**Small round bump-and-go floor mopping robot**

**Who it is for**
- People in flats with hard floors who want the daily wipe done while they do something else.
- A homeware brand sells it under its own name and has it made under contract. The brand has no service network, so owners need no app, set-up or tools.

**What it must do**
- Wander over tile, laminate and sealed wood with a damp pad, and get away from walls and furniture unaided.
- Wipe right up to the skirting, and meet it with something soft.
- Start and stop at one touch on the top.
- Be carried in one hand, with nothing left standing up to catch under furniture.
- Let the owner take the pad off by hand to rinse it.

**Targets**
- At most 280 mm across, pad included, and 70 mm high in use.
- At most 750 g dry.
- 100 g of water in the pad; it keeps moving when the pad is full.
- At least 0.15 m/s on open floor.
- 1.5 hours on a charge, drawing 3 W at 3.7 V.
- Full again within 5 hours from a 5 V, 0.5 A USB port, through the micro-B lead that the brand already packs.

**Conditions**
- Wet floor below and wet hands above; water must not reach the electrics.
- Someone will lean a hand on it.
- Used in rooms without open stairs.

**Volume**
- 100,000 a year. Processes and suppliers are open.

## Design

**1. What the wet pad asks of the wheels**

I plan for 740 g dry. With 100 g of water that is 0.84 × 9.81 = 8.2 N, shared between pad and wheels. I assume friction of 0.8 under a wet pad and 0.4 under wet tyres. An even split fails: the pad drags 3.3 N and the wheels grip with 1.6 N at best. So most of the weight must stand on the wheels, and the pad can only wipe, not scrub.

**2. Turning away from a wall with one motor**

- Two geared motors would fit within 280 mm, but they need a second gear train, a bumper with switches and a reversing control.
- I choose one motor that drives two wheels in a turret, which swivels freely under the middle of the body. When the body is stopped, the shaft's torque swings the turret and the robot leaves on a new heading.

At the tyres' skid limit the shaft gives 6.25 N × 0.4 × 15 mm / 2.4 = 16 mN·m. I estimate the swivel's friction at 2 mN·m. The swivel is a 6801 ball bearing, 12 × 21 × 5 mm, which also takes the tipping load of wheels 48 mm apart.

**3. One wheel fixed, one on a slip clutch**

- If the second wheel ran idle, the first would pull 24 mm off centre: its grip of 0.4 × 3.13 N = 1.25 N makes 30 mN·m, enough to spin the turret on open floor.
- If both were fixed, the turret could turn only by skidding the tyres.
- So one wheel is pressed on the axle, and the other is clamped between two steel washers by a 40 N spring. I estimate that it slips at 39 mN·m, or 19 when soapy. A wet tyre skids sooner, at 0.4 × 3.13 N × 15 mm = 19 mN·m, so the clutch spares the tyres only on grippier floors.

The shaft's torque loads the two tyres unevenly: the harder-worked one takes 63 % of the pull. The limit is therefore 0.4 × 3.13 / 0.63 = 2.0 N, of which I count on 1.9 N.

**4. Springs that set the share of weight**

Pull exceeds drag only if the wheels carry at least 5.9 N of the 8.2 N. A rigid drive would leave that share to the pad's thickness. Instead the whole drive slides on two posts, 2 mm down and 3 mm up. Its weight (2.35 N), two drive springs (3.5 N) and the touch spring (0.4 N) make 6.25 N. The rate is 0.47 N/mm, so half a millimetre of pad shifts only 0.24 N.

Two steel weights of 46 g in the turret, one on either side of the axle, give 0.9 N of this. Without them the wheels would pull 1.6 N against a full pad's 1.6 N. Stronger springs would load the wheels as much, but leave only 0.1 N on the dry pad.

At 740 g the pad keeps 1.0 N dry and 2.0 N full, and drags 1.6 N. The pieces add up to nearer 704 g; the pad then keeps 0.7 and 1.6 N, and drags 1.3 N.

The posts stand 7 mm off centre, because the springs' 3.5 N × 7 mm then balances the motor's 0.41 N × 57 mm. One sleeve is a slot, so the spacing of the posts can't jam the drive.

**5. Gearing under a 70 mm ceiling**

A motor upright over the turret needs 35.3 (plate) + 30.8 (can) + 3.5 (terminals) + 2.2 (shell) = 71.8 mm. Beside the turret it would need a longer gear train. So a 280-frame motor lies flat and drives a crown gear.

With 30 mm wheels, 0.15 m/s is 95 rpm, which allows up to 73:1 from 7,000 rpm. I take 57.6:1, in stages of 10:30, 12:32, 12:36 and 10:24. That gives 122 rpm and 0.19 m/s. The axle needs 1.6 N × 15 mm = 24 mN·m. The motor gives 2 × 57.6 × 0.6 = 69 mN·m rated and 310 at stall.

Acetal gears mesh with nylon ones throughout. The last pair is coarser, module 0.75 against 0.5, because it carries the most torque. I estimate 45 to 60 MPa in its crown teeth at stall, against the 65 that acetal bears; this is to be tested.

**6. Keeping water below the floor**

- The base has a collar round the turret's well, 19 mm high. The gear case's skirt hangs inside it, overlapping by 3.5 mm at rest and still 0.5 mm at the top of the travel.
- The handle's groove drains through two spouts and two hollow towers onto the pad. Eight 2.5 mm holes drain the base, but open onto the wet pad; whether pressing it wets the cell is to be tested.
- Axle, shaft, turret weights, drive and slip springs, washers, clips and the screws underneath are stainless.

**7. Pad and edge**

The pad is a ring of 3 mm microfibre cloth, 8 mm sponge and 1.5 mm loop cloth. The sponge's volume is 240 cm³, so 100 g fills 42 % of it. A chenille fringe reaches 19 mm beyond the 210 mm shell and meets the skirting first. Its lowest tufts are sewn to lie on the floor, because the flat cloth ends 17 mm short of the tips. Six hook patches hold the pad; they are sunk 1 mm, so that the base lies against the whole ring. They also hold the body down: the springs lift it with 3.9 N, and without pad and drive it weighs only about 0.33 kg × 9.81 = 3.2 N.

**8. Top: handle, port and touch**

- The handle is a bow of glass-filled nylon, 12 mm wide, which snaps into the shell on two pins and folds to 0.5 mm proud. A sloped rib under each of its tails stops it at 75°, 12° before it balances, so that it falls shut. At 90° it would lean just past upright and stay there.
- Under it a soft cover closes the charging socket and main switch. The folded handle hides its pull tab and tether.
- A coil spring on the control board presses under the top and senses a finger.
- Two posts, two props and the drains carry a leaning hand down to the base and pad.

**9. Supply and leads**

One 1,800 mAh 18650 cell at 0.75 A runs 2.4 h when new. One of 1,200 mAh would run only 4.44 Wh / 3 W = 1.48 h at the full 3 W, and less with age. The cell charges at 0.45 A, within the port's 0.5 A. A cut-out stops the motor above 1.1 A. The nine wires end in 2, 3 and 4-way plugs, so no lead fits another's socket. Cell and port leads hang in free bows, which take up the drive's 5 mm of travel.

**How the pieces are made**

- Housings: ABS, injection moulded, with draft, and with the boards' tall screw bosses cored from below.
- Gears, hubs, bushes and posts: moulded in acetal or nylon. The spur wheels and pinions have all their teeth in one mould half, so they run true.
- Axle and shaft: headed from stainless wire and knurled. Each has a thinner tip: on the axle it lets the crown gear pass the wheel's knurl, and on the shaft it lets the pinion's knurl pass the turret's bush.
- Turret weights: sawn from 15 mm square stainless bar, and drilled to pass the cover's screw bosses.
- Tyres: EPDM, pressed in a mould. Pad layers, hook patches and foam: die-cut.
- Bought: motor, cell, bearing, pins, clips, washers, screws, switch, sockets, plugs and fringe.

**Order of assembly**

1. Fit tyres to hubs; load the axle with spring, clutch, clips, bushes, crown and drive wheel.
2. Press pins, bearing and turret into the lower case. Add gears and shaft, and press on the shaft's pinion while the lid is off. Lay in the motor and close the case.
3. Glue the two weights into the turret's cover. Lay the axle in the turret and screw on the cover.
4. Lower the drive into the base; add springs and posts.
5. Fit cell, boards and plugs, the cell's plug last.
6. Fit port cover and handle to the shell, and screw it on from below. Add hook patches and pad.

For service, four screws free the shell, which carries no wires.

**Check against the brief**

- Width and height: met, 248 and 60.5 mm against 280 and 70.
- Mass: not shown yet. The pieces' 704 g lack solder and the boards' small parts; my 740 g allows 36 g for them, to be added up and weighed against 750 g.
- 100 g of water: met, 42 % of the sponge. Moving with a full pad: to be tested. On a flat floor 1.9 N pulls against 0.8 × (8.24 − 6.25) = 1.6 N. A hollow of 0.5 to 0.7 mm under the wheels, or a pad that much too thick, uses up the margin; stronger drive springs must then take weight off the pad.
- Speed: met, 0.19 m/s against 0.15.
- 1.5 hours: met. Even worn to 80 %, the cell gives 0.8 × 6.66 Wh / 3 W = 1.78 h at the full 3 W. Power: met, 2.8 W against 3 W at the motor's rated 69 mN·m; the axle needs 24.
- Charging, by micro-B socket: 1.8 / 0.45 = 4 h, plus the final taper; to be tested against 5 h.
- Getting away from walls, and splashes: to be tested. Wiping right up to the skirting: to be tested. The flat cloth ends 17 mm inside the fringe's tips, but the lowest tufts lie on the floor and reach 122.4 + 0.8 = 123.2 mm from the centre, against 123.9 mm for the longest. How well they wipe there, and their drag, only a trial can show.
- Soft edge: met, 19 mm of fringe. Pad off by hand: no tool needed, but the hooks' pull is to be measured.
- Carried in one hand: to be tested. Full, each pin takes 8.2 N / 2 = 4.1 N on a 1.2 mm hold.
- One-touch start and stop (once the main switch is on): to be tested with wet hands. Missed after a stall: the cut-out holds until the main switch is turned off, and must be made to reset by touch.
- Nothing left standing up: met by the sums. Let go at its stop, the handle closes with 0.13 N × 6.3 mm = 0.8 mN·m, against 0.13 N × 0.3 × 1.7 mm = 0.07 mN·m of friction in its pins. Its fall is to be tested, also with a lead in the port.
- Leaning hand: to be tested. Once the pad gives 3 mm, the gear case meets the top; the load on bearing and axle must be worked out. It is not built to be stood on.
- Weak spots: a soapy clutch has 19 mN·m against the 15 it needs. If the hooks lose their grip, the springs lift the body off the pad. Should trials show either, the slip spring must be stiffer or the patches larger. There is no stair sensor, so it must stay in closed rooms.
- Volume: the processes suit 100,000 a year; mould cavities are to be worked out.

**Full pad, skirting and handle: still to be tested**

These three rest on sums alone. They, the other tests named above and the cut-out's missing reset by touch hold up release; the pull with a full pad comes first.

design.py (build123d, millimetres) builds the pieces and their assembly, and ends with product, the parts list, where each made piece names the folder of its shop programs. Its other words: bodies: what moves as one, the first standing still; joins: how the copies of a body hold; joints: a tree, each at 0 in the pose drawn; holds_by: the pair that keeps a setting, or hand, or load; lifted: off the floor for this move; stops: copies that meet at the end of a range; couples: gears, screws, belts and cables; rolls: how it runs on the floor; springs: their two ends; cables: drawn only; order: each copy with the way it comes from, and how far; show: about six seconds of the product at work; comes_out: pulls right out; along: threaded on before the wire is fixed; yearly: how many are made in a year; spec: the ratings, loads, sizes and flows of such a product; drives: what moves each axis; tools: tool points with their payload. Part 1 of 2:

FILE: design.py
"""Round bump-and-go floor mopping robot. The housings share one origin: the centre line at floor level."""
import math
import random

from build123d import *


DRAFT = 1
WALL = 2.2
THIN = 1.7  # wall of the drive's mouldings

# Shell
HEIGHT = 60
SHELL_R = 105
TOP_R = 101.5
BEVEL_H = 1.3
CEILING = HEIGHT - WALL
BAND_BIG_R, BAND_SMALL_R = 70.5, 47  # middle of the band, behind and in front
BAND_W, BAND_DEPTH, BAND_SLOPE = 12, 1.2, 1.5
STUD_PITCH, STUD_W, STUD_H = 3.5, 3.2, 0.9  # pyramids in the band
LAMP_WINDOWS, LAMP_D, LAMP_SKIN = [(-11, 2.5), (17.5, 5.8)], 6, 0.9  # the top is thinned from inside, so that the lamps glow through it

# Handle and its groove
BOW_R, BOW_Y, BOW_W = 57.5, -24.5, 12
BOW_END = 5  # degrees by which each end falls short of a half circle
HANDLE_T, HANDLE_PROUD = 6, 0.5
HANDLE_WALL, HANDLE_SIDE, HANDLE_RIB = 2.5, 3, 1.4
HANDLE_RIBS = (-68, -52, -36, 0, 36, 52, 68)  # degrees along the bow
GROOVE_Z = HEIGHT + HANDLE_PROUD - HANDLE_T
GROOVE_GAP, GROOVE_END_GAP = 0.4, 1.1
BOW_GIVE = 0.6  # more gap inside each end, into which the bow is squeezed as its pins snap in
PIVOT_Y, PIVOT_Z = -31, 56.4
PIVOT_D, PIVOT_PLAY, PIVOT_GRIP = 3.4, 0.3, 1.2
EYE_X = 64.5  # the pin lies on a ledge inside this and under a roof outside it
POCKET_Z = 48  # room for the handle's tails
STOP_Y = PIVOT_Y - (PIVOT_Z - GROOVE_Z)
HANDLE_SWING = 75  # it balances at 87, so from here it falls shut
SPOUT_X, SPOUT_SIZE, SPOUT_WALL, SPOUT_Z = 64, (10, 7.6), 1.5, 43.5  # groove, pockets and eyes drain through these and the base onto the pad

# Finger recess, with the port well under its floor
RECESS_Y = BOW_Y - BOW_R - BOW_W / 2
RECESS_R, RECESS_FLOOR_R, RECESS_BLEND = 20, 17, 2
WELL_R, WELL_Z, WELL_FLOOR = 16, 49.5, 1.6
COVER_T, COVER_SQUEEZE = 1.3, 0.2
TAB_W, TAB_GAP, TAB_ANGLE = 5, 2, 20  # the cover's pull tab: the room for a nail under it, and its end in degrees along the bow
STRAP_W, STRAP_T, STRAP_ANGLE = 4, 0.8, -31  # the cover's tether
COVER_SWING = 90
ANCHOR_D, ANCHOR_BARB, GROOVE_FLOOR = 2.6, 0.5, 1.8  # the tether's stud, pushed through the groove's floor

# Base
BASE_Z = 12.5
FLOOR_T = 2.5
DECK = BASE_Z + FLOOR_T
LIP_H, LIP_PLAY = 5, 0.8
COLLAR_R, COLLAR_T = 37.5, 1.6
SPIGOT_Z = 8
TOWER_R, TOWER_Z = 93, 48.5
RIB_ANGLES = (10, 45, 90, 135, 170, 225, 315)
PROP_R, PROP_ANGLES, PROP_D, PROP_GAP = 47.5, (45, 135), 7.6, 0.2  # with the guide posts and the drains, they take a hand or foot that leans on the top
WEEP_R, WEEP_D, WEEPS = 97, 2.5, 8  # a hole in each bay between the ribs
HOOK_R, HOOK_SIZE, HOOK_CORNER, HOOK_T, HOOK_SINK, HOOKS = 70, (20, 20), 3, 1.5, 1, 6  # sunk, so that the base lies on the whole pad and only the hooks reach into its loops

# Pad
PAD_R, PAD_HOLE_R = 107, 43.5  # the cloth under the fringe
CLOTH_T, SPONGE_T, BACKING_T = 3, 8, 1.5
PAD_TOP = CLOTH_T + SPONGE_T + BACKING_T
TUFT_D = 2.4
FRINGE_CORE = [(PAD_R, 0.8), (113, 2), (116.5, 7), (116, 12.5), (112, 16.5), (SHELL_R + 0.6, 18.5), (SHELL_R + 0.6, PAD_TOP), (PAD_R, PAD_TOP)]
TUFT_ROWS = [  # tufts in the row, sideways sway, and radius and height of root, bend and tip
    (180, 1.5, (107.2, 16), (107.4, 19.5), (108.2, 23.3)),
    (130, 2.5, (108.5, 15), (110, 19), (112, 22)),
    (130, 5.0, (108, 15.5), (114, 19), (119.5, 19.3)),
    (150, 4.5, (110, 13.5), (116, 15.8), (121.8, 15.3)),
    (180, 3.5, (112, 10.5), (117.5, 12.2), (122.8, 11.5)),
    (180, 3.0, (112, 8), (117.5, 8.4), (122.4, 7.2)),
    (140, 3.0, (110, 4.5), (115, TUFT_D / 2), (122.4, TUFT_D / 2))]  # these lie on the floor

# Gears
MODULE, AXLE_MODULE = 0.5, 0.75
PRESSURE_ANGLE, SHIFT, BACKLASH = 20, 0.3, 0.05  # pinions are shifted out, wheels in; backlash comes off each tooth
MOTOR_TEETH, CROWN_TEETH, PINION_TEETH, IDLER_TEETH, OUTPUT_TEETH = 10, 30, 12, 32, 36
SHAFT_TEETH, AXLE_TEETH = 10, 24
RATIO = CROWN_TEETH / MOTOR_TEETH * IDLER_TEETH / PINION_TEETH * OUTPUT_TEETH / PINION_TEETH * AXLE_TEETH / SHAFT_TEETH
IDLER_Y = MODULE * (OUTPUT_TEETH + PINION_TEETH) / 2
CROWN_Y = IDLER_Y + MODULE * (IDLER_TEETH + PINION_TEETH) / 2
CROWN_FACE = (0.92, 1, 1.07, 1.14)  # the sections of a crown's teeth, in pitch radii
CROWN_BACKLASH, AXLE_BACKLASH = 0.12, 0.1  # off the teeth of the two crowns
CROWN_RELIEF, AXLE_RELIEF = 0.1, 0.2  # more off each flank at a tooth's inner end, where the pinion's tips sweep past
CROWN_Z, IDLER_Z, OUTPUT_Z, GEAR_W = 36.6, 39.6, 43, 3
OUTPUT_FOOT = 39.4
IDLER_DISH, OUTPUT_DISH, DISH_DEPTH = (2.6, 5.9), (3, 6.8), 0.7  # radii of the cored rings in which the two wheels are gated
PIN_D, PIN_L, PIN_Z = 2, 14, 34.5
PRESS, LIGHT_PRESS = 0.08, 0.02  # interference on a diameter; the lighter is for thin steel in ABS or glass-filled nylon
SEAT_PLAY, GEAR_PLAY, RUN = 0.05, 0.15, 0.25  # play on a diameter, of pins, gears and axle
END_PLAY = 0.2

# Motor, frame 280
MOTOR_D, MOTOR_FLATS, MOTOR_L, MOTOR_CAP = 24.2, 18.3, 30.8, 6
MOTOR_BOSS_D, MOTOR_BOSS_H, MOTOR_SHAFT_D, MOTOR_SHAFT_L = 8, 2, 2, 10
MOTOR_TAB_X, MOTOR_TAB_L = 8, 3.5
MOTOR_Y, MOTOR_Z = 41.2, 41.2  # its front face and its axis, where the case splits
MOTOR_RPM, MOTOR_TORQUE, MOTOR_STALL, GEAR_EFFICIENCY = 7000, 0.002, 0.009, 0.6  # wound to 1.4 ohm and 3.6 mN m/A: at 3.7 V it takes 0.75 A loaded and 2.6 A stalled
MOTOR_PINION_Y, MOTOR_PINION_L = 36.5, 7

# Gear case
PLATE_Z, PLATE_R = 33.5, 40
PLATE_TOP = PLATE_Z + 1.8
CASE_R, ROOF_Z = 14, 47.8
CASE_END = MOTOR_Y + MOTOR_L + 0.1 + THIN
NOTCH = (3.2, 2.2)  # for each of the motor's terminals, in each half
VENT = (-7, 7, MOTOR_Y + 4, MOTOR_Y + 19)  # over the motor's can
CASE_BOSSES = [(x, y) for x in (-17, 17) for y in (15, 60)]
SKIRT_Z = 28  # the plate's skirt stays inside the well's collar over the whole travel

# Suspension
# The body lies on its pad, and the whole drive slides on two posts. Its weight (2.35 N), the touch spring (0.4 N) and two
# drive springs (3.5 N) put 6.25 N on the wheels. That leaves 0.7 N on a dry pad and 1.6 N on one that holds 100 g of water;
# a pad 0.5 mm thicker or thinner shifts only 0.2 N. Wet tyres (friction 0.4) pull 1.9 N straight on; the wet pad (0.8) drags 1.3 N.
DROP, BUMP = 2, 3
GUIDE_X, GUIDE_Y = 47, -7  # off centre, against the motor's weight
GUIDE_DRAFT, GUIDE_PLAY, GUIDE_SLOT = 0.5, 0.3, 0.5  # one sleeve is a slot, so that the posts' spacing can't jam the two
POST_D, POST_FLANGE, POST_SEAT_Z, POST_PLAY = 8.8, (13, 1.4), 24, 0.2
POST_TOP = CEILING - BAND_DEPTH - PROP_GAP
SLEEVE_D, SLEEVE_Z = 13, 18
YOKE_W, YOKE_RIM = 23.5, 1.8
BUFFER_Y = 11  # a rib on the gear case, which meets the top before the control board does
DRIVE_SPRING = {"wire": 0.7, "outer": 11.8, "active_coils": 8, "free_length": 22.9, "fitted_length": POST_TOP - POST_FLANGE[1] - MOTOR_Z}

# Turret, axle and wheels
WHEEL_D, WHEEL_W, TRACK, RIM_D, TREADS = 30, 10, 48, 24, 40
KEYS, KEY_W, KEY_H = 8, 1.6, 0.8  # ribs on a hub's rim, which drive its tyre
AXLE_Z, WHEEL_X = WHEEL_D / 2, (TRACK - WHEEL_W) / 2
TURRET_R, TURRET_TOP, TURRET_FLOOR, BULGE_R, BULGE_Z = 36, 32.5, 8, 8.6, 2.8
CHAMBER_R, CHAMBER_ROOF, CHEEK_X, CROWN_BACK_X = 14.4, 25.7, 18, -11.8
WINDOW_X = (CHEEK_X + 0.2, WHEEL_X + WHEEL_W + 1)
AXLE_CROWN_BACK = 5.3  # from the end of its hub to its disc
BEARING_BORE, BEARING_D, BEARING_W, BEARING_Z = 12, 21, 5, 28  # ball bearing 6801, shielded
BEARING_GAP = (14.9, 15.4)  # between its rings
BEARING_PRESS, BEARING_DRAFT = 0.1, 0.6  # both seats are tightest at their shoulder
TURRET_BOSSES = [(0, -23), (0, 23)]
WEIGHT, WEIGHT_Y, WEIGHT_HOLE = (30, 15, 15, 0.5), 22.4, 8.6  # one on either side of the axle, round the cover's screw boss
SHAFT_D, SHAFT_TIP_D, SHAFT_Z, SHAFT_L, SHAFT_COLLAR = 3, 2.2, 21.2, 27, (5.4, 0.9)
BUSH_D, BUSH_L, BUSH_FLAT = 6, 2.4, 2.6
BUSH_SCAR = (0.6, 1.6, 1)  # depth, width and height of the pocket in a seat for the scar of the bush's gate
TOP_BUSH_Z = OUTPUT_Z + GEAR_W + END_PLAY
SHAFT_PINION_L = CHAMBER_ROOF - END_PLAY - SHAFT_Z
AXLE_D, AXLE_TIP_D, AXLE_TIP_X, AXLE_X, AXLE_HEAD = 4, 3.2, -28, 32, (7.6, 1.2)  # AXLE_X: under its head
AXLE_BUSH_D, AXLE_BUSH_FLANGE, AXLE_BUSH_END = 6.6, (9, 1.8), CHEEK_X + 0.2
AXLE_STEP_X = -AXLE_BUSH_END - END_PLAY
CLIP = (3.2, 7, 0.6)  # DIN 6799: groove, outside, thickness
WASHER = (4.3, 9, 0.8)  # ISO 7089 M4: bore, outside, thickness
SLIP_FACES = (20, 24.5)  # the slip hub's two ends, each on a washer
SLIP_SPRING = {"wire": 1, "outer": 7, "active_coils": 2.5, "free_length": 9.2, "fitted_length": AXLE_X - SLIP_FACES[1] - WASHER[2]}

# Tapping screws: diameter, length, head diameter, head height
BIG_SCREW, SMALL_SCREW = (2.9, 9.5, 5.5, 2.4), (2.2, 6.5, 4.2, 1.8)
BOSS_D, SMALL_BOSS_D, SPIGOT_H = 6, 4.6, 0.8

# Cell, boards and their parts
CELL_D, CELL_L, CELL_Y, CELL_Z = 18.6, 68, -58, 27  # 18650, with its tabs and sleeve
CELL_ROOM, CELL_END_ROOM = 0.8, 0.5  # for the largest pack, 19 x 69; the foam holds it up against the clamp
CLAMP_W, CLAMP_SPAN, CLAMP_T = 12, 28, 2
FOAM, FOAM_CORNER = (30, 10, 4), 1
BOARD_T, BOARD_CORNER, BOARD_HOLE = 1.2, 1.5, 2.5
CONTROL_Z, CONTROL_EDGES, CONTROL_HOLES = 51, (-25, 25, -22, 8), [(-21, 4), (21, -18)]
PITCH, SOCKET_H, SOCKET_FRONT, SOCKET_BACK, SOCKET_DEEP, PLUG_L = 2, 4.8, 6.25, 1.35, 4.6, 7  # JST PH, side entry
CONTROL_SOCKETS = {"cell": (3, 9, CONTROL_EDGES[2] + SOCKET_FRONT, 0), "motor": (2, CONTROL_EDGES[1] - SOCKET_FRONT, 1, 90),
                   "port": (4, -9, CONTROL_EDGES[2] + SOCKET_FRONT, 0)}  # ways, x, y, turn; they hang under the board
TOUCH_SPRING = {"wire": 0.3, "outer": 8, "active_coils": 2, "free_length": 10, "fitted_length": CEILING - CONTROL_Z - BOARD_T}
SWITCH_L, SWITCH_W, SWITCH_H, LEVER, SWITCH_TRAVEL, SWITCH_PITCH, SWITCH_HOLE = 12.7, 6.9, 8, (4, 3, 4), 4, 4.7, 1.6
USB_SHELL, USB_MOUTH, USB_H = (7.5, 2.45), (6.9, 1.85), 10  # USB micro-B
USB_LEGS = [(-2.8, 1.075, 1.2), (2.8, 1.075, 1.2), (0, -1.075, 1.6)]  # x, y and length of the slot for each
PORT_Y, SWITCH_X, USB_X = -82, 6.5, -6
PORT_Z = WELL_Z - WELL_FLOOR - 0.5 - SWITCH_H - BOARD_T
PORT_EDGES, PORT_HOLES = (-31, 22, PORT_Y - 7, PORT_Y + 7), [(-16, PORT_Y), (17.5, PORT_Y)]
PORT_SOCKET = (4, PORT_EDGES[0] + SOCKET_FRONT, PORT_Y, -90)
WIRE_D = 1.3
MOTOR_FORK, LINK_FORK = (27, 23, 39), (-48, -64, 24)  # x, y and the bottom of the slot that holds the wires


def lean(height, draft=DRAFT):
    return abs(height) * math.tan(math.radians(draft))


def polar(r, angle):
    return r * math.cos(math.radians(angle)), r * math.sin(math.radians(angle))


def cone(r0, z0, r1, z1, mode=Mode.ADD):
    """Radius r0 at height z0 to r1 at z1, at each of the current locations."""
    if z0 > z1:
        r0, z0, r1, z1 = r1, z1, r0, z0
    with Locations((0, 0, (z0 + z1) / 2)):
        Cylinder(r0, z1 - z0, mode=mode) if r0 == r1 else Cone(r0, r1, z1 - z0, mode=mode)


def boss(d, root, tip, mode=Mode.ADD, draft=DRAFT):
    """A drafted post, or the room of a core pin, d across at its tip."""
    cone(d / 2 + lean(tip - root, draft), root, d / 2, tip, mode)


def bore(d, z0, z1):
    cone(d / 2, z0, d / 2, z1, Mode.SUBTRACT)


def turned(points, mode=Mode.ADD):
    """A profile of (radius, height) points, revolved about z."""
    with BuildSketch(Plane.XZ) as profile:
        Polygon(*points, align=None)
    revolve(profile.sketch, Axis.Z, mode=mode)


def drafted(outline, root, tip, mode=Mode.ADD, draft=DRAFT):
    """A sketch drawn out from height root to tip, narrowing by the draft."""
    way = 1 if tip > root else -1
    for face in outline.faces():
        face = face if face.normal_at().Z * way > 0 else -face
        extrude(Pos(0, 0, root) * face, abs(tip - root), dir=(0, 0, way), taper=draft, mode=mode)


def block(x0, x1, y0, y1, root, tip, mode=Mode.ADD, draft=DRAFT):
    """A rib or pocket with the given sides at its root."""
    with BuildSketch() as outline:
        with Locations(((x0 + x1) / 2, (y0 + y1) / 2)):
            Rectangle(abs(x1 - x0), abs(y1 - y0))
    drafted(outline.sketch, root, tip, mode, draft)


def rod(d, start, end, mode=Mode.ADD):
    """A cylinder between two points."""
    way = Vector(end) - Vector(start)
    with Locations(Plane(start, z_dir=way).location):
        Cylinder(d / 2, way.length, align=(Align.CENTER, Align.CENTER, Align.MIN), mode=mode)


def pilot(screw, mouth, way, depth=None):
    """The hole in a boss for a tapping screw, with a lead-in; way is 1 if it runs upward."""
    r, depth = 0.41 * screw[0], depth or screw[1] - 0.5
    cone(r, mouth, r - lean(depth, 0.6), mouth + way * depth, Mode.SUBTRACT)
    cone(r + 0.3, mouth, r - 0.1, mouth + way * 0.4, Mode.SUBTRACT)


def pillar(screw, d, under, root, top):
    """A tall screw boss on a floor, cored out from under it."""
    boss(d, root, top)
    pilot(screw, top, -1)
    boss(d - 2.8, under, top - screw[1] - 1, Mode.SUBTRACT)


def seat(d, z0, z1):
    """A bore with a lead-in at both ends."""
    bore(d, z0, z1)
    cone(d / 2 + 0.2, z0, d / 2, z0 + 0.3, Mode.SUBTRACT)
    cone(d / 2 + 0.2, z1, d / 2, z1 - 0.3, Mode.SUBTRACT)


TOWERS = [polar(TOWER_R, 45 + 90 * k) for k in range(4)]
GUIDES = [(side * GUIDE_X, GUIDE_Y) for side in (-1, 1)]
WEEP_HOLES = [polar(WEEP_R, (k + 0.5) * 360 / WEEPS) for k in range(WEEPS)]
CLAMP_BOSSES = [(0, CELL_Y + side * CLAMP_SPAN / 2) for side in (-1, 1)]


def bow_outline(gap=0, end_gap=0, give=0):
    """The handle seen from above, grown by gap at its middle, by end_gap at its ends and by give more inside them."""
    def edge(out, angle):
        x, y = polar(BOW_R + out, angle)
        return x, y + BOW_Y

    middle, end = BOW_W / 2 + gap, BOW_W / 2 + end_gap
    right, left = -BOW_END, BOW_END - 180
    with BuildSketch() as outline:
        with BuildLine():
            ThreePointArc(edge(end, left), edge(middle, -90), edge(end, right))
            ThreePointArc(edge(end, right), Vector(edge(-give / 2, right)) + Vector(polar(end + give / 2, right + 90)), edge(-end - give, right))
            ThreePointArc(edge(-end - give, right), edge(-middle, -90), edge(-end - give, left))
            ThreePointArc(edge(-end - give, left), Vector(edge(-give / 2, left)) + Vector(polar(end + give / 2, left - 90)), edge(end, left))
        make_face()
    return outline.sketch


def groove_outline(grow=0):
    return bow_outline(GROOVE_GAP + grow, GROOVE_END_GAP + grow, BOW_GIVE)


def tail_outline(grow=0):
    """The two ends of the groove, behind the handle's stop."""
    with BuildSketch() as outline:
        add(groove_outline(grow))
        with Locations((0, STOP_Y - max(grow, 0))):
            Rectangle(2 * SHELL_R, 2 * BOW_W, align=(Align.CENTER, Align.MIN), mode=Mode.INTERSECT)
    return outline.sketch


def well_outline(grow=0):
    with BuildSketch() as outline:
        with Locations((0, RECESS_Y)):
            Circle(WELL_R + grow)
        with Locations((0, BOW_Y)):
            Circle(BOW_R + BOW_W / 2 + grow, mode=Mode.INTERSECT)
    return outline.sketch


def on_bow(angle):
    """The point on the bow's centre line, so many degrees from its middle toward +x."""
    x, y = polar(BOW_R, angle - 90)
    return x, y + BOW_Y


def cover_arm(width, angle):
    """A strip along the groove from the cover's rim, with a round end at that angle."""
    with BuildLine() as path:
        CenterArc((0, BOW_Y), BOW_R, min(angle, 0) - 90, abs(angle))
    with BuildSketch() as outline:
        SlotArc(path.edge(), width)
        add(well_outline(COVER_SQUEEZE - 2), mode=Mode.SUBTRACT)
    return outline.sketch


def spout_outline(grow=0):
    with BuildSketch() as outline:
        with Locations((-SPOUT_X, PIVOT_Y), (SPOUT_X, PIVOT_Y)):
            Rectangle(*(size + 2 * grow for size in SPOUT_SIZE))
    return outline.sketch


def band_body(width, top):
    """The stepped ring in the top: so wide at height top, with sloping sides."""
    floor, run = top - BAND_DEPTH, BAND_SLOPE * BAND_DEPTH

    def mushroom(out, out_below):
        with BuildPart() as body:
            cone(BAND_BIG_R + out_below, floor, BAND_BIG_R + out, top)
            split(bisect_by=Plane((0, -out, top), z_dir=(0, BAND_DEPTH, out - out_below)))
            cone(BAND_SMALL_R + out_below, floor, BAND_SMALL_R + out, top)
        return body.part

    return mushroom(width / 2, width / 2 - run) - mushroom(-width / 2, run - width / 2)


def stud_places():
    """The points of a square grid that lie on the band's floor."""
    def within(x, y, out):
        return math.hypot(x, y) < BAND_SMALL_R + out or math.hypot(x, y) < BAND_BIG_R + out and y > -out

    half, count = BAND_W / 2 - BAND_SLOPE * BAND_DEPTH, int(SHELL_R / STUD_PITCH)
    grid = [(i * STUD_PITCH, j * STUD_PITCH) for i in range(-count, count + 1) for j in range(-count, count + 1)]
    return [(x, y) for x, y in grid if within(x, y, half - 0.2) and not within(x, y, 0.2 - half)]


def make_shell():
    bevel_r, seat_r = SHELL_R - lean(HEIGHT - BEVEL_H - DECK), TOUCH_SPRING["outer"] / 2 + 0.2
    with BuildPart() as stud:
        with BuildSketch():
            Rectangle(STUD_W, STUD_W)
        with BuildSketch(Plane.XY.offset(STUD_H)):
            Rectangle(0.3, 0.3)
        loft(ruled=True)
    with BuildPart() as band:
        add(band_body(BAND_W, HEIGHT))
        with Locations(*[(x, y, HEIGHT - BAND_DEPTH) for x, y in stud_places()]):
            add(stud.part, mode=Mode.SUBTRACT)
    with BuildPart() as recess:
        with BuildSketch(Plane.XZ.offset(-RECESS_Y)) as profile:
            Polygon((0, GROOVE_Z), (RECESS_FLOOR_R, GROOVE_Z), (RECESS_R, HEIGHT), (RECESS_R + 2 * RECESS_BLEND, HEIGHT), (RECESS_R, HEIGHT + 1), (0, HEIGHT + 1), align=None)
            fillet(profile.vertices().sort_by_distance((RECESS_R, HEIGHT, 0))[0], RECESS_BLEND)
        revolve(axis=Axis((0, RECESS_Y, 0), (0, 0, 1)))
        with Locations((0, BOW_Y)):
            cone(BOW_R + BOW_W / 2, GROOVE_Z, BOW_R + BOW_W / 2, HEIGHT + 1, Mode.INTERSECT)
    with BuildPart() as recess_wall:
        with Locations((0, RECESS_Y)):
            cone(RECESS_FLOOR_R + 1.2, GROOVE_Z - GROOVE_FLOOR, RECESS_R + 1, CEILING)
        with Locations((0, BOW_Y)):
            cone(BOW_R, GROOVE_Z - GROOVE_FLOOR, BOW_R, CEILING, Mode.INTERSECT)
    with BuildPart() as tie:
        block(TOWER_R + 2, bevel_r - 1.2, -0.7, 0.7, CEILING, TOWER_Z + 2, draft=0.5)
    eye_d = PIVOT_D + PIVOT_PLAY
    with BuildPart() as ledge:
        block(EYE_X - 1.05, EYE_X + 0.3, PIVOT_Y - 2.8, PIVOT_Y + 2.8, POCKET_Z - 0.5, PIVOT_Z, draft=0.5)
    with BuildPart() as stop:  # a rib in the pocket, whose slope meets the tail of the raised handle
        block(BOW_R - 1, BOW_R + 1, STOP_Y - 0.5, PIVOT_Y + 1, POCKET_Z - 0.5, GROOVE_Z - 0.5, draft=0.5)
        split(bisect_by=Plane((0, PIVOT_Y, PIVOT_Z), z_dir=(0, *polar(-1, 90 - HANDLE_SWING))).offset(PIVOT_Z - GROOVE_Z))
    with BuildPart() as eye:
        rod(eye_d, (EYE_X - 1.5, PIVOT_Y, PIVOT_Z), (EYE_X + 3, PIVOT_Y, PIVOT_Z))
        block(EYE_X - 1.5, EYE_X, PIVOT_Y - eye_d / 2, PIVOT_Y + eye_d / 2, PIVOT_Z, HEIGHT, draft=0)
        block(EYE_X, EYE_X + 3, PIVOT_Y - eye_d / 2, PIVOT_Y + eye_d / 2, PIVOT_Z, POCKET_Z - 2, draft=0)
        drain_x = SPOUT_X - SPOUT_SIZE[0] / 2 + SPOUT_WALL
        block(drain_x, EYE_X - 1.3, PIVOT_Y - eye_d / 2, PIVOT_Y + eye_d / 2, POCKET_Z, POCKET_Z - 2, draft=0)  # the pocket's drain
    with BuildPart() as shell:
        turned([(0, HEIGHT), (TOP_R, HEIGHT), (bevel_r, HEIGHT - BEVEL_H), (SHELL_R, DECK), (SHELL_R - WALL, DECK),
                (bevel_r - WALL, CEILING - 0.8), (bevel_r - WALL - 1, CEILING), (0, CEILING)])
        # Walls behind the band, the groove, its pockets and the well
        add(band_body(BAND_W + 1.6, CEILING))
        drafted(groove_outline(1.8), CEILING, GROOVE_Z - GROOVE_FLOOR)
        drafted(tail_outline(1.6), GROOVE_Z - GROOVE_FLOOR, POCKET_Z - 1.6)
        drafted(spout_outline(), CEILING, SPOUT_Z, draft=0.5)
        add(recess_wall.part)
        drafted(well_outline(1.6), GROOVE_Z - GROOVE_FLOOR, WELL_Z - WELL_FLOOR)
        # Screw bosses, each tied to the wall
        with Locations(*TOWERS):
            boss(2 * BIG_SCREW[0], CEILING, TOWER_Z, draft=0.5)
            pilot(BIG_SCREW, TOWER_Z, 1, CEILING - TOWER_Z)
        with PolarLocations(0, len(TOWERS), start_angle=45):
            add(tie.part)
        # Seat of the touch spring
        turned([(seat_r, CEILING), (seat_r + 0.1, CEILING - 1.2), (seat_r + 0.6, CEILING - 1.8), (seat_r + 1.3, CEILING - 1.8), (seat_r + 1.4, CEILING)])
        # Groove, pockets, finger recess and well
        drafted(groove_outline(), HEIGHT, GROOVE_Z, Mode.SUBTRACT)
        drafted(tail_outline(-0.15), GROOVE_Z, POCKET_Z, Mode.SUBTRACT, draft=0.5)
        add([stop.part, mirror(stop.part, Plane.YZ, mode=Mode.PRIVATE)])
        add(recess.part, mode=Mode.SUBTRACT)
        drafted(well_outline(), GROOVE_Z, WELL_Z, Mode.SUBTRACT)
        drafted(well_outline(0.25), GROOVE_Z, GROOVE_Z - 0.6, Mode.SUBTRACT, draft=30)
        with Locations(on_bow(STRAP_ANGLE)):
            bore(ANCHOR_D, GROOVE_Z - GROOVE_FLOOR, GROOVE_Z)
        with Locations((USB_X, PORT_Y, WELL_Z)):
            Box(USB_SHELL[0] + 1.2, USB_SHELL[1] + 1.2, 2 * WELL_FLOOR, mode=Mode.SUBTRACT)
        with Locations((SWITCH_X, PORT_Y, WELL_Z)):
            Box(LEVER[0] + SWITCH_TRAVEL + 1.2, LEVER[1] + 1.2, 2 * WELL_FLOOR, mode=Mode.SUBTRACT)
        # The handle's eyes: a ledge under each pin and a roof over its tip. They open only into the spouts
        drafted(spout_outline(0.15 - SPOUT_WALL), SPOUT_Z, POCKET_Z - 1.6, Mode.SUBTRACT)
        add([ledge.part, mirror(ledge.part, Plane.YZ, mode=Mode.PRIVATE)])
        add([eye.part, mirror(eye.part, Plane.YZ, mode=Mode.PRIVATE)], mode=Mode.SUBTRACT)
        with Locations(*LAMP_WINDOWS):
            cone(LAMP_D / 2 + 1, CEILING, LAMP_D / 2, HEIGHT - LAMP_SKIN, Mode.SUBTRACT)
        add(band.part, mode=Mode.SUBTRACT)
    return shell.part


def make_handle():
    top, side = GROOVE_Z + HANDLE_T, math.sqrt((BOW_R + BOW_W / 2) ** 2 - (PIVOT_Y - BOW_Y) ** 2)
    tip = EYE_X + PIVOT_GRIP
    with BuildPart() as channel:  # cored out from below, between ribs; the cover's tab and tether lie in it
        drafted(bow_outline(-HANDLE_SIDE, -HANDLE_SIDE), GROOVE_Z, top - HANDLE_WALL)
        with Locations(*[Location((*on_bow(angle), GROOVE_Z), (0, 0, angle)) for angle in HANDLE_RIBS]):
            Box(HANDLE_RIB, BOW_W, 2 * HANDLE_T, mode=Mode.SUBTRACT)
        with Locations((0, PIVOT_Y - 1, GROOVE_Z)):  # a rib in line with the pins
            Box(2 * EYE_X, HANDLE_WALL, 2 * HANDLE_T, mode=Mode.SUBTRACT)
    with BuildPart() as pin:  # with a ramp that squeezes the bow as it is pushed in
        rod(PIVOT_D, (side - 1.5, PIVOT_Y, PIVOT_Z), (tip, PIVOT_Y, PIVOT_Z))
        split(bisect_by=Plane((tip, PIVOT_Y, PIVOT_Z + 0.3), z_dir=(-1, 0, 0.8)))
    with BuildPart() as handle:
        drafted(bow_outline(), PIVOT_Z, top)
        fillet(handle.faces().sort_by(Axis.Z)[-1].edges(), 1)
        drafted(bow_outline(), PIVOT_Z, GROOVE_Z, draft=0)
        add(channel.part, mode=Mode.SUBTRACT)
        add([pin.part, mirror(pin.part, Plane.YZ, mode=Mode.PRIVATE)])
        block(-11, 11, BOW_Y - BOW_R, BOW_Y - BOW_R + BOW_W, GROOVE_Z, GROOVE_Z + 1, Mode.SUBTRACT)  # for a fingertip
    return handle.part


def make_port_cover():
    """A soft cap, squeezed into the well over socket and switch. The folded handle hides its pull tab and its tether."""
    tab, tab_z, under = cover_arm(TAB_W, TAB_ANGLE), GROOVE_Z + TAB_GAP, GROOVE_Z - GROOVE_FLOOR - 0.1
    with BuildSketch() as riser:
        add(tab)
        add(well_outline(), mode=Mode.INTERSECT)
    with BuildPart() as cover:
        drafted(well_outline(COVER_SQUEEZE), GROOVE_Z, WELL_Z)
        chamfer(cover.faces().sort_by(Axis.Z)[0].edges(), 0.5)  # lead-in
        drafted(well_outline(-1.1), WELL_Z, GROOVE_Z - COVER_T, Mode.SUBTRACT)
        # Pull tab
        drafted(riser.sketch, GROOVE_Z, tab_z, draft=0)
        drafted(tab, tab_z, tab_z + COVER_T, draft=0)
        # Tether, with its barbed stud
        drafted(cover_arm(STRAP_W, STRAP_ANGLE), GROOVE_Z, GROOVE_Z + STRAP_T, draft=0)
        with Locations(on_bow(STRAP_ANGLE)):
            cone(ANCHOR_D / 2 + 1.2, GROOVE_Z, ANCHOR_D / 2 + 1, GROOVE_Z + STRAP_T + 0.4)
            cone(ANCHOR_D / 2, under, ANCHOR_D / 2, GROOVE_Z)
            cone(ANCHOR_D / 2 + ANCHOR_BARB, under, ANCHOR_D / 3, under - 2.5)
    return cover.part


def tuft(start, middle, end):
    """One strand of chenille, bent at its middle and blunt at its end."""
    way = (end - middle).normalized()
    with BuildPart() as strand:
        for at, size in ((start, 1), (middle, 1), (end, 1), (end + way * 0.35 * TUFT_D, 0.5)):
            with BuildSketch(Plane(at, x_dir=Vector(0, 1, 0).cross(way), z_dir=way)):
                Circle(TUFT_D / 2 * size)
        loft(ruled=True)
    return strand.part.solid()


def make_fringe():
    """Chenille trimming: its dense roots as one ring, and the tufts that stand out of it."""
    scatter = random.Random(1)
    with BuildPart() as roots:
        turned(FRINGE_CORE)
    tufts = []
    for count, sway, root, bend, tip in TUFT_ROWS:
        kinds = []
        for side in (-1, -0.6, -0.3, 0, 0.3, 0.6, 1):
            lift = scatter.uniform(-1, 1) * min((tip[1] - TUFT_D / 2) / 8, 1.2)
            kinds.append(tuft(Vector(root[0], 0, root[1]), Vector(bend[0], side * sway / 3, bend[1] + lift / 3), Vector(tip[0], side * sway, tip[1] + lift)))
        tufts += [Rot(0, 0, (k + scatter.uniform(-0.3, 0.3)) * 360 / count) * scatter.choice(kinds) for k in range(count)]
    return Compound([roots.part, *tufts])


def pad_layer(thickness):
    with BuildPart() as layer:
        cone(PAD_R, 0, PAD_R, thickness)
        bore(2 * PAD_HOLE_R, 0, thickness)
    return layer.part


def make_pad_cloth():
    """The wiping face."""
    return pad_layer(CLOTH_T)


def make_pad_sponge():
    """Holds the water, and follows the floor"""
    return pad_layer(SPONGE_T)


def make_pad_backing():
    """Loop cloth that clings to the hook patches"""
    return pad_layer(BACKING_T)


def flat_strip(length, width, thickness, corner):
    with BuildPart() as strip:
        with BuildSketch():
            RectangleRounded(length, width, corner)
        extrude(amount=thickness)
    return strip.part


def make_hook_patch():
    return flat_strip(*HOOK_SIZE, HOOK_T, HOOK_CORNER)


def make_cell_foam():
    return flat_strip(*FOAM, FOAM_CORNER)


def wire_fork(place, root, wires):
    """A slotted rib that holds wires, which run along y, one above the other."""
    x, y, bottom = place
    top = bottom + wires * (WIRE_D + 0.1) + 1.5
    block(x - 3, x + 3, y - 0.8, y + 0.8, root, top, draft=0.5)
    block(x - WIRE_D / 2 - 0.2, x + WIRE_D / 2 + 0.2, y - 1, y + 1, top, bottom, Mode.SUBTRACT)


def make_base():
    """The floor of the body, with the turret's well in its middle"""
    lip_r, collar_foot = SHELL_R - WALL - LIP_PLAY, COLLAR_R + lean(PLATE_Z - DROP - BASE_Z)
    tower_top, drain_top = TOWER_Z + SPIGOT_H, SPOUT_Z + 1.2
    with BuildPart() as rib:
        block(collar_foot + 1, lip_r - 1, -0.7, 0.7, DECK, DECK + LIP_H - 1)
    with BuildPart() as cradle:
        for x in (-24, 24):
            block(x - 0.8, x + 0.8, CELL_Y - 12, CELL_Y + 12, DECK, CELL_Z - 2)
        rod(CELL_D + CELL_ROOM, (-CELL_L / 2, CELL_Y, CELL_Z - CELL_ROOM / 2), (CELL_L / 2, CELL_Y, CELL_Z - CELL_ROOM / 2), Mode.SUBTRACT)
        for side in (-1, 1):
            block(side * (CELL_L / 2 + CELL_END_ROOM), side * (CELL_L / 2 + CELL_END_ROOM + 1.6), CELL_Y - 7, CELL_Y + 7, DECK, CELL_Z - 3)
    with BuildPart() as base:
        turned([(collar_foot, BASE_Z), (PAD_HOLE_R - 1.9, BASE_Z), (PAD_HOLE_R - 1.8, SPIGOT_Z), (PAD_HOLE_R - 0.4, SPIGOT_Z), (PAD_HOLE_R - 0.3, BASE_Z),
                (SHELL_R - 0.6, BASE_Z), (SHELL_R, BASE_Z + 0.6), (SHELL_R, DECK), (lip_r, DECK), (lip_r - 0.1, DECK + LIP_H - 0.6),
                (lip_r - 0.6, DECK + LIP_H), (lip_r - 1.6, DECK + LIP_H), (lip_r - 1.7, DECK), (collar_foot + COLLAR_T, DECK),
                (COLLAR_R + COLLAR_T, PLATE_Z - DROP), (COLLAR_R, PLATE_Z - DROP)])
        for angle in RIB_ANGLES:
            add(rib.part, rotation=(0, 0, angle))
        add(cradle.part)
        wire_fork(LINK_FORK, DECK, 4)
        # Towers: the shell's bosses stand in their tops, and the screws go up inside them
        with Locations(*TOWERS):
            boss(BIG_SCREW[2] + 4.2, DECK, tower_top)
            boss(BIG_SCREW[2] + 0.9, BASE_Z, TOWER_Z - WALL, Mode.SUBTRACT)
            bore(BIG_SCREW[0] + 0.3, TOWER_Z - WALL, TOWER_Z)
            cone(BIG_SCREW[0] + 0.2, TOWER_Z, BIG_SCREW[0] + 0.5, tower_top, Mode.SUBTRACT)
        # Drains: the shell's spouts stand in their tops, and they are open to the pad
        drafted(spout_outline(2.3), DECK, drain_top)
        drafted(spout_outline(0.5), BASE_Z, SPOUT_Z - WALL, Mode.SUBTRACT)
        drafted(spout_outline(-1.2), SPOUT_Z - WALL, SPOUT_Z, Mode.SUBTRACT, draft=0)
        drafted(spout_outline(0.5), drain_top, SPOUT_Z, Mode.SUBTRACT, draft=20)
        with Locations(*WEEP_HOLES):
            bore(WEEP_D, BASE_Z, DECK)
        with Locations(*[polar(PROP_R, angle) for angle in PROP_ANGLES]):
            boss(PROP_D, DECK, CEILING - PROP_GAP)
            boss(PROP_D - 2.8, BASE_Z, CEILING - PROP_GAP - THIN, Mode.SUBTRACT)
        with Locations(*GUIDES):
            boss(BOSS_D, DECK, POST_SEAT_Z)
            pilot(BIG_SCREW, POST_SEAT_Z, -1)
        with Locations(*PORT_HOLES):
            pillar(SMALL_SCREW, BOSS_D - 0.4, BASE_Z, DECK, PORT_Z)
        with Locations(*CLAMP_BOSSES):
            boss(BOSS_D, DECK, CELL_Z)
            pilot(BIG_SCREW, CELL_Z, -1, CELL_Z - DECK)
        with PolarLocations(HOOK_R, HOOKS):
            add(Pos(0, 0, BASE_Z) * flat_strip(HOOK_SIZE[0] + 1, HOOK_SIZE[1] + 1, HOOK_SINK, HOOK_CORNER), mode=Mode.SUBTRACT)
    return base.part


def post_radius(z):
    return POST_D / 2 + lean(z - DECK, GUIDE_DRAFT)


def make_guide_post():
    """Acetal, screwed down on a boss of the base. The drive's sleeve slides on it, and its flange holds the spring"""
    foot, under, r = DECK + 0.2, POST_TOP - POST_FLANGE[1], POST_FLANGE[0] / 2
    with BuildPart() as post:
        turned([(0, foot), (post_radius(foot) - 0.1, foot), (post_radius(foot + 0.6), foot + 0.6), (post_radius(under), under), (r, under), (r - 0.1, POST_TOP), (0, POST_TOP)])
        boss(BOSS_D + POST_PLAY, foot, POST_SEAT_Z, Mode.SUBTRACT)
        boss(BIG_SCREW[2] + 0.6, POST_TOP, POST_SEAT_Z + THIN, Mode.SUBTRACT, draft=GUIDE_DRAFT)
        bore(BIG_SCREW[0] + 0.3, POST_SEAT_Z, POST_SEAT_Z + THIN)
    return post.part


def make_cell_clamp():
    """A saddle over the cell, whose axis is x"""
    reach = CLAMP_SPAN / 2 + 3.6
    with BuildPart() as outline:
        block(-CLAMP_W / 2, CLAMP_W / 2, -reach, reach, 0, CELL_D)
    with BuildPart() as clamp:
        rod(CELL_D + 2 * CLAMP_T - 0.4, (-CLAMP_W, 0, 0), (CLAMP_W, 0, 0))
        block(-CLAMP_W, CLAMP_W, -reach, reach, 0, CLAMP_T, draft=0)
        add(outline.part, mode=Mode.INTERSECT)
        rod(CELL_D + CELL_ROOM, (-CLAMP_W, 0, -CELL_ROOM / 2), (CLAMP_W, 0, -CELL_ROOM / 2), Mode.SUBTRACT)
        fillet(clamp.edges().filter_by(lambda e: abs(e.center().Y) > reach - 0.1 and e.length < 2 * CLAMP_T), 2)
        with Locations((0, -CLAMP_SPAN / 2), (0, CLAMP_SPAN / 2)):
            bore(BIG_SCREW[0] + 0.3, 0, CLAMP_T)
    return clamp.part


def half_tooth(module, teeth, shift, r, backlash=BACKLASH):
    """Half the angle that an involute tooth takes at radius r, in radians."""
    pitch_r, angle = module * teeth / 2, math.radians(PRESSURE_ANGLE)
    there = math.acos(min(pitch_r * math.cos(angle) / r, 1))
    thickness = module * (math.pi / 2 + 2 * shift * math.tan(angle)) - backlash
    return thickness / (2 * pitch_r) + math.tan(angle) - angle - math.tan(there) + there


def spur(module, teeth, shift, z0, z1, turn=0):
    """Involute teeth from z0 to z1; the first lies on +x, turned on by so many pitches."""
    pitch_r = module * teeth / 2
    root, tip = pitch_r - module * (1.25 - shift), pitch_r + module * (1 + shift)
    foot = max(root, pitch_r * math.cos(math.radians(PRESSURE_ANGLE)))

    def point(k, side, r):
        return polar(r, (k + turn) * 360 / teeth + side * math.degrees(half_tooth(module, teeth, shift, r)))

    with BuildSketch(Plane.XY.offset(z0)) as outline:
        with BuildLine():
            for k in range(teeth):
                for side in (-1, 1):
                    ThreePointArc(*(point(k, side, r) for r in (foot, (foot + tip) / 2, tip)))
                    if foot > root:
                        Line(point(k, side, root), point(k, side, foot))
                Line(point(k, -1, tip), point(k, 1, tip))
                Line(point(k, 1, root), point(k + 1, -1, root))
        make_face()
    extrude(outline.sketch, z1 - z0, dir=(0, 0, 1))


def crown_root(module, pinion):
    """How far the roots of a crown's teeth lie from its pinion's axis."""
    return module * (pinion / 2 + SHIFT + 1.25)


def crown(module, teeth, pinion, back, axis, backlash, relief, turn=0):
    """A disc from height back, with face teeth for a pinion whose axis lies at height axis."""
    pitch_r, root, tip = module * teeth / 2, crown_root(module, pinion), module * (pinion / 2 + SHIFT - 0.9)
    with BuildPart() as tooth:
        for place in CROWN_FACE:  # each section is the rack that rolls with the pinion there
            size = max(place, 1)
            rolling, slope = module * pinion / 2 * size, math.tan(math.acos(math.cos(math.radians(PRESSURE_ANGLE)) / size))
            half = rolling * (math.pi / pinion - half_tooth(module, pinion, SHIFT, rolling, -backlash)) - (relief if place < 1 else 0)
            wide, narrow = (min(half + (depth - rolling) * slope, 0.44 * math.pi * module * place) for depth in (root, tip))
            with BuildSketch(Plane.YZ.offset(pitch_r * place)):
                Polygon((-wide, axis - root), (wide, axis - root), (narrow, axis - tip), (-narrow, axis - tip), align=None)
        loft(ruled=True)
    cone(pitch_r * CROWN_FACE[-1] + 0.1, back, pitch_r * CROWN_FACE[-1] + 0.1, axis - root)
    with PolarLocations(0, teeth, start_angle=turn * 360 / teeth):
        add(tooth.part)


def dish(inner, outer, face, way):
    """A ring cored out of a wheel's face."""
    turned([(inner, face), (outer, face), (outer - 0.3, face + DISH_DEPTH * way), (inner + 0.3, face + DISH_DEPTH * way)], Mode.SUBTRACT)


def make_motor_pinion():
    """Pressed on until the motor's shaft meets the floor of its bore."""
    d = MOTOR_SHAFT_D - 0.75 * PRESS
    with BuildPart() as pinion:
        spur(MODULE, MOTOR_TEETH, SHIFT, 0, MOTOR_PINION_L, 0.5)
        bore(d, 0, MOTOR_PINION_Y - MOTOR_Y + MOTOR_SHAFT_L)
        cone(d / 2 + 0.2, 0, d / 2, 0.3, Mode.SUBTRACT)
    return pinion.part


def make_crown_gear():
    axis, top = MOTOR_Z - CROWN_Z, OUTPUT_Z - CROWN_Z
    with BuildPart() as gear:
        crown(MODULE, CROWN_TEETH, MOTOR_TEETH, 0, axis, CROWN_BACKLASH, CROWN_RELIEF)
        spur(MODULE, PINION_TEETH, SHIFT, 1, top, 0.5)
        seat(PIN_D + GEAR_PLAY, 0, top)
    return gear.part


def make_idler_gear():
    top = TOP_BUSH_Z - IDLER_Z
    with BuildPart() as gear:
        spur(MODULE, IDLER_TEETH, -SHIFT, 0, GEAR_W)
        dish(*IDLER_DISH, 0, 1)
        dish(3.9, 5.9, GEAR_W, -1)
        spur(MODULE, PINION_TEETH, SHIFT, GEAR_W, top, 0.5)
        seat(PIN_D + GEAR_PLAY, 0, top)
    return gear.part


def make_output_gear():
    foot = OUTPUT_FOOT - OUTPUT_Z
    with BuildPart() as gear:
        spur(MODULE, OUTPUT_TEETH, -SHIFT, 0, GEAR_W)
        boss(5.8, 0, foot)
        dish(3.2, 6.8, 0, 1)
        dish(*OUTPUT_DISH, GEAR_W, -1)
        seat(SHAFT_D - PRESS, foot, GEAR_W)
    return gear.part


def make_shaft_pinion():
    with BuildPart() as pinion:
        spur(AXLE_MODULE, SHAFT_TEETH, SHIFT, 0, SHAFT_PINION_L)
        seat(SHAFT_TIP_D - LIGHT_PRESS, 0, SHAFT_PINION_L)
    return pinion.part


def make_axle_crown():
    """Its hub's end lies at z = 0 and takes the thrust of the teeth. The drive's peak bends a tooth to 45 to 60 MPa; acetal bears 65, wet or dry."""
    with BuildPart() as gear:
        crown(AXLE_MODULE, AXLE_TEETH, SHAFT_TEETH, AXLE_CROWN_BACK, -CROWN_BACK_X, AXLE_BACKLASH, AXLE_RELIEF, 0.5)
        boss(AXLE_D + 3.2, AXLE_CROWN_BACK, 0)
        seat(AXLE_D - PRESS, 0, -CROWN_BACK_X - crown_root(AXLE_MODULE, SHAFT_TEETH))
    return gear.part


def pin_profile(d, length, tip, collar):
    """A pin from z = 0 up. tip: the diameter and length of its thinner end; collar: its diameter, and where it begins and ends."""
    (tip_d, step), (collar_d, z0, z1) = tip, collar
    beyond = [(d / 2, z1), (d / 2, length - 0.4), (d / 2 - 0.25, length)] if z1 < length else []
    return [(0, 0), (tip_d / 2 - 0.25, 0), (tip_d / 2, 0.4), (tip_d / 2, step), (d / 2, step), (d / 2, z0), (collar_d / 2, z0),
            (collar_d / 2, z1 - 0.25), (collar_d / 2 - 0.25, z1), *beyond, (0, length)]


AXLE_L = AXLE_X + AXLE_HEAD[1] - AXLE_TIP_X
SHAFT_PROFILE = pin_profile(SHAFT_D, SHAFT_L, (SHAFT_TIP_D, SHAFT_PINION_L), (SHAFT_COLLAR[0], OUTPUT_FOOT - SHAFT_COLLAR[1] - SHAFT_Z, OUTPUT_FOOT - SHAFT_Z))
AXLE_PROFILE = pin_profile(AXLE_D, AXLE_L, (AXLE_TIP_D, AXLE_STEP_X - AXLE_TIP_X), (AXLE_HEAD[0], AXLE_X - AXLE_TIP_X, AXLE_L))
CLIP_X = (SLIP_FACES[0] - WASHER[2] - CLIP[2], -crown_root(AXLE_MODULE, SHAFT_TEETH))  # behind the clutch, and before the crown
AXLE_GROOVES = [(x - AXLE_TIP_X, x - AXLE_TIP_X + CLIP[2] + 0.05) for x in (CLIP_X[0], CLIP_X[1] - 0.05)]  # for DIN 6799 3.2


def make_drive_shaft():
    """The output gear is pressed on its knurl from above, to the collar, and the pinion on its own from below, to the step."""
    with BuildPart() as shaft:
        turned(SHAFT_PROFILE)
    return shaft.part


def make_axle():
    """The crown passes the thinner tip and is pressed on its knurl up to a clip; the drive wheel is pressed on the tip's knurl up to the step."""
    with BuildPart() as axle:
        turned(AXLE_PROFILE)
        for z0, z1 in AXLE_GROOVES:
            turned([(CLIP[0] / 2, z0), (AXLE_D, z0), (AXLE_D, z1), (CLIP[0] / 2, z1)], Mode.SUBTRACT)
    return axle.part


def make_axle_bush():
    """Greased nylon between steel and acetal. Its flange lies between the turret's chamber and cheek, and takes the crown's thrust"""
    length, flange = AXLE_BUSH_END + CROWN_BACK_X, CHEEK_X - THIN + CROWN_BACK_X
    with BuildPart() as bush:
        cone(AXLE_BUSH_D / 2, 0, AXLE_BUSH_D / 2, length)
        cone(AXLE_BUSH_FLANGE[0] / 2, flange, AXLE_BUSH_FLANGE[0] / 2 - 0.1, flange - AXLE_BUSH_FLANGE[1])
        seat(AXLE_D + RUN, 0, length)
    return bush.part


def hub(hole, boss_d, start, end):
    """A wheel's hub from its inner face outward, with a bead that keeps the tyre on and ribs that drive it."""
    r, middle = RIM_D / 2, WHEEL_W / 2
    with BuildPart() as key:
        with BuildSketch(Plane.XZ):
            Polygon((r - 1, 0.6), (r - 0.2, 0.6), (r + KEY_H - 0.1, 1.6), (r + KEY_H, middle + 0.4), (r + KEY_H - 0.1, WHEEL_W - 1.6), (r - 0.2, WHEEL_W - 0.6), (r - 1, WHEEL_W - 0.6), align=None)
        extrude(amount=KEY_W / 2, both=True)
    with BuildPart() as wheel:
        turned([(0, middle - THIN), (r - 1.6, middle - THIN), (r - 1.5, 0), (r - 0.4, 0), (r - 0.05, 0.5), (r, middle - 1), (r + 0.6, middle - 0.4), (r + 0.6, middle + 0.4),
                (r, middle + 1), (r - 0.05, WHEEL_W - 0.5), (r - 0.4, WHEEL_W), (r - 1.5, WHEEL_W), (r - 1.6, middle), (0, middle)])
        with PolarLocations(0, KEYS, start_angle=180 / KEYS):
            add(key.part)
        boss(boss_d, middle - THIN, start)
        boss(boss_d, middle, end)
        seat(hole, start, end)
    return wheel.part


def make_drive_hub():
    return hub(AXLE_TIP_D - PRESS, AXLE_TIP_D + 3.6, -AXLE_STEP_X - WHEEL_X, -AXLE_TIP_X - WHEEL_X)


def make_slip_hub():
    return hub(AXLE_D + RUN, WASHER[1], *(x - WHEEL_X for x in SLIP_FACES))


def make_tyre():
    r, middle = RIM_D / 2 - 0.2, WHEEL_W / 2  # stretched onto the hub
    with BuildPart() as tyre:
        turned([(r, 0), (WHEEL_D / 2 - 0.6, 0), (WHEEL_D / 2, 0.6), (WHEEL_D / 2, WHEEL_W - 0.6), (WHEEL_D / 2 - 0.6, WHEEL_W), (r, WHEEL_W),
                (r, middle + 1.2), (r + 0.7, middle + 0.5), (r + 0.7, middle - 0.5), (r, middle - 1.2)])
        with BuildSketch():
            with PolarLocations(WHEEL_D / 2, TREADS, start_angle=180 / TREADS):
                Polygon((-0.4, 0), (0.2, -0.7), (0.2, 0.7), align=None)
            with PolarLocations(RIM_D / 2, KEYS, start_angle=180 / KEYS):
                Rectangle(2 * KEY_H, KEY_W)  # for the hub's ribs
        extrude(amount=WHEEL_W, mode=Mode.SUBTRACT)
    return tyre.part


def bush_seat(mouth):
    """The seat that a shaft bush is pressed into, above that height, with the flat that keeps it from turning."""
    with BuildSketch() as outline:
        Circle((BUSH_D - PRESS) / 2)
        split(bisect_by=Plane.YZ.offset(BUSH_FLAT + 0.1), keep=Keep.BOTTOM)
    drafted(outline.sketch, mouth, mouth + BUSH_L, Mode.SUBTRACT, draft=0)
    cone(BUSH_D / 2 + 0.3, mouth, BUSH_FLAT, mouth + 0.7, Mode.SUBTRACT)
    block(0, BUSH_FLAT + BUSH_SCAR[0], -BUSH_SCAR[1] / 2, BUSH_SCAR[1] / 2, mouth, mouth + BUSH_SCAR[2], Mode.SUBTRACT)

def cheeks(root, reach):
    """The two walls beside the wheels, which end at the axle's height."""
    for side in (-1, 1):
        block(side * (CHEEK_X - THIN), side * (CHEEK_X + lean(root - AXLE_Z, 0.5)), -reach, reach, root, AXLE_Z, draft=0.5)


def bush_beds():
    """Half seats for the axle's bushes, through chamber and cheeks."""
    rod(AXLE_BUSH_D + 0.04, (-CHEEK_X - 1, 0, AXLE_Z), (CHEEK_X + 1, 0, AXLE_Z), Mode.SUBTRACT)


def make_turret():
    """The wheel carrier. Its hollow journal is pressed into the ball bearing that it swivels on"""
    r, t, inner, dish_z = TURRET_R, THIN - 0.1, CHAMBER_R - THIN, CHAMBER_ROOF + THIN
    journal, shoulder, top, floor = (BEARING_BORE + BEARING_PRESS) / 2, BEARING_GAP[0] / 2 - 0.3, BEARING_Z + BEARING_W - END_PLAY, CHAMBER_ROOF + BUSH_L + 1.1
    with BuildPart() as outside:
        turned([(0, AXLE_Z), (r - 0.8, AXLE_Z), (r - 1, 24.8), (r - 5.1, TURRET_TOP - 0.8), (0, TURRET_TOP - 0.8)])
    with BuildPart() as walls:
        cheeks(TURRET_TOP - 1, r)
        add(outside.part, mode=Mode.INTERSECT)
    with BuildPart() as turret:
        turned([(r, AXLE_Z), (r - 0.2, 25), (r - 4.7, TURRET_TOP), (inner + 0.7, TURRET_TOP), (inner + 0.5, dish_z), (shoulder + 0.1, dish_z), (shoulder, BEARING_Z),
                (journal, BEARING_Z), (journal - lean(top - 0.6 - BEARING_Z, BEARING_DRAFT), top - 0.6), (journal - 0.3, top), (journal - 1.8, top), (journal - 1.9, floor),
                (0, floor), (0, CHAMBER_ROOF), (inner - 0.15, CHAMBER_ROOF), (inner, AXLE_Z), (CHAMBER_R - 0.2, AXLE_Z), (CHAMBER_R, CHAMBER_ROOF - 1), (CHAMBER_R + 0.3, dish_z), (CHAMBER_R + 0.4, TURRET_TOP - t),
                (r - 5.6, TURRET_TOP - t), (r - t - 0.2, 24.6), (r - t, AXLE_Z)])
        add(walls.part)
        bush_beds()
        bore(SHAFT_D + 0.6, CHAMBER_ROOF, floor)
        bush_seat(CHAMBER_ROOF)
        with Locations(*TURRET_BOSSES):
            boss(SMALL_BOSS_D, TURRET_TOP - t, AXLE_Z - SPIGOT_H)
            pilot(SMALL_SCREW, AXLE_Z - SPIGOT_H, 1)
            boss(2.2, TURRET_TOP, AXLE_Z + SMALL_SCREW[1] + 0.5, Mode.SUBTRACT)
    return turret.part


TURRET_SCREW_Z = AXLE_Z - SPIGOT_H - THIN


def make_turret_cover():
    """Closes the turret from below and holds the axle's bushes in their seats"""
    r, t, inner, floor = TURRET_R, THIN - 0.1, CHAMBER_R - THIN, TURRET_FLOOR
    with BuildPart() as outside:
        cone(r - 1.6, floor + 0.8, r - 0.8, AXLE_Z)
    with BuildPart() as walls:
        cheeks(floor + 1, r)
        add(outside.part, mode=Mode.INTERSECT)
    with BuildPart() as cover:
        turned([(0, BULGE_Z), (BULGE_R, BULGE_Z), (CHAMBER_R, floor), (r - 1.6, floor), (r - 0.1, floor + 1.5), (r, AXLE_Z),
                (r - t, AXLE_Z), (r - t - 0.1, floor + t + 0.6), (r - t - 0.7, floor + t), (CHAMBER_R - 0.1, floor + t), (CHAMBER_R - 0.2, AXLE_Z), (inner, AXLE_Z),
                (inner - 0.1, floor + 0.4), (BULGE_R - 0.6, BULGE_Z + t - 0.2), (0, BULGE_Z + t - 0.2)])
        add(walls.part)
        for side in (-1, 1):
            block(side * WINDOW_X[0], side * WINDOW_X[1], -WHEEL_D / 2, WHEEL_D / 2, floor + t, floor, Mode.SUBTRACT, draft=0)
        bush_beds()
        with Locations(*TURRET_BOSSES):
            boss(SMALL_SCREW[2] + 3.6, floor + t, AXLE_Z)
            boss(SMALL_SCREW[2] + 0.8, floor, TURRET_SCREW_Z, Mode.SUBTRACT)
            bore(SMALL_SCREW[0] + 0.2, floor, AXLE_Z)
            cone(SMALL_BOSS_D / 2 + 0.05, AXLE_Z - SPIGOT_H, SMALL_BOSS_D / 2 + 0.2, AXLE_Z, Mode.SUBTRACT)
    return cover.part


def make_turret_weight():
    """Steel that loads only the wheels. It stands on the floor of the turret's cover"""
    with BuildPart() as weight:
        add(flat_strip(*WEIGHT))
        with Locations((0, TURRET_BOSSES[1][1] - WEIGHT_Y)):
            bore(WEIGHT_HOLE, 0, WEIGHT[2])
    return weight.part


def make_shaft_bush():
    """Carries the drive shaft, pressed once into the turret and once into the upper case"""
    with BuildPart() as bush:
        turned([(0, 0), (BUSH_D / 2, 0), (BUSH_D / 2, BUSH_L - 0.4), (BUSH_D / 2 - 0.2, BUSH_L), (0, BUSH_L)])
        split(bisect_by=Plane.YZ.offset(BUSH_FLAT), keep=Keep.BOTTOM)
        bore(SHAFT_D + GEAR_PLAY, 0, BUSH_L)
        cone(SHAFT_D / 2 + 0.3, 0, SHAFT_D / 2, 0.4, Mode.SUBTRACT)
    return bush.part


def case_outline(grow=0, end=CASE_END):
    """The gear case seen from above: round about the drive shaft, square at its far end."""
    with BuildSketch() as outline:
        Circle(CASE_R + grow)
        Rectangle(2 * (CASE_R + grow), end, align=(Align.CENTER, Align.MIN))
    return outline.sketch


def case_rooms(gear_floor, way):
    """The rooms for gears and motor in one half of the case; way is 1 in the upper half."""
    inner, back = CASE_R - THIN, MOTOR_Y + MOTOR_L
    drafted(case_outline(-THIN, MOTOR_Y - 0.1 - THIN), MOTOR_Z, gear_floor, Mode.SUBTRACT)
    block(-inner, inner, MOTOR_Y - 0.1, back + 0.1, MOTOR_Z, MOTOR_Z + way * (MOTOR_FLATS / 2 + 0.02), Mode.SUBTRACT, draft=0.5)
    rod(MOTOR_BOSS_D + 0.1, (0, MOTOR_Y - 3, MOTOR_Z), (0, CASE_END + 1, MOTOR_Z), Mode.SUBTRACT)
    for x in (-MOTOR_TAB_X, MOTOR_TAB_X):
        block(x - NOTCH[0] / 2, x + NOTCH[0] / 2, back - 0.5, CASE_END + 1, MOTOR_Z, MOTOR_Z + way * NOTCH[1], Mode.SUBTRACT, draft=0)


def yoke_outline(grow=0):
    with BuildSketch() as outline:
        with Locations((0, GUIDE_Y)):
            SlotCenterToCenter(2 * GUIDE_X, YOKE_W + 2 * grow)
    return outline.sketch
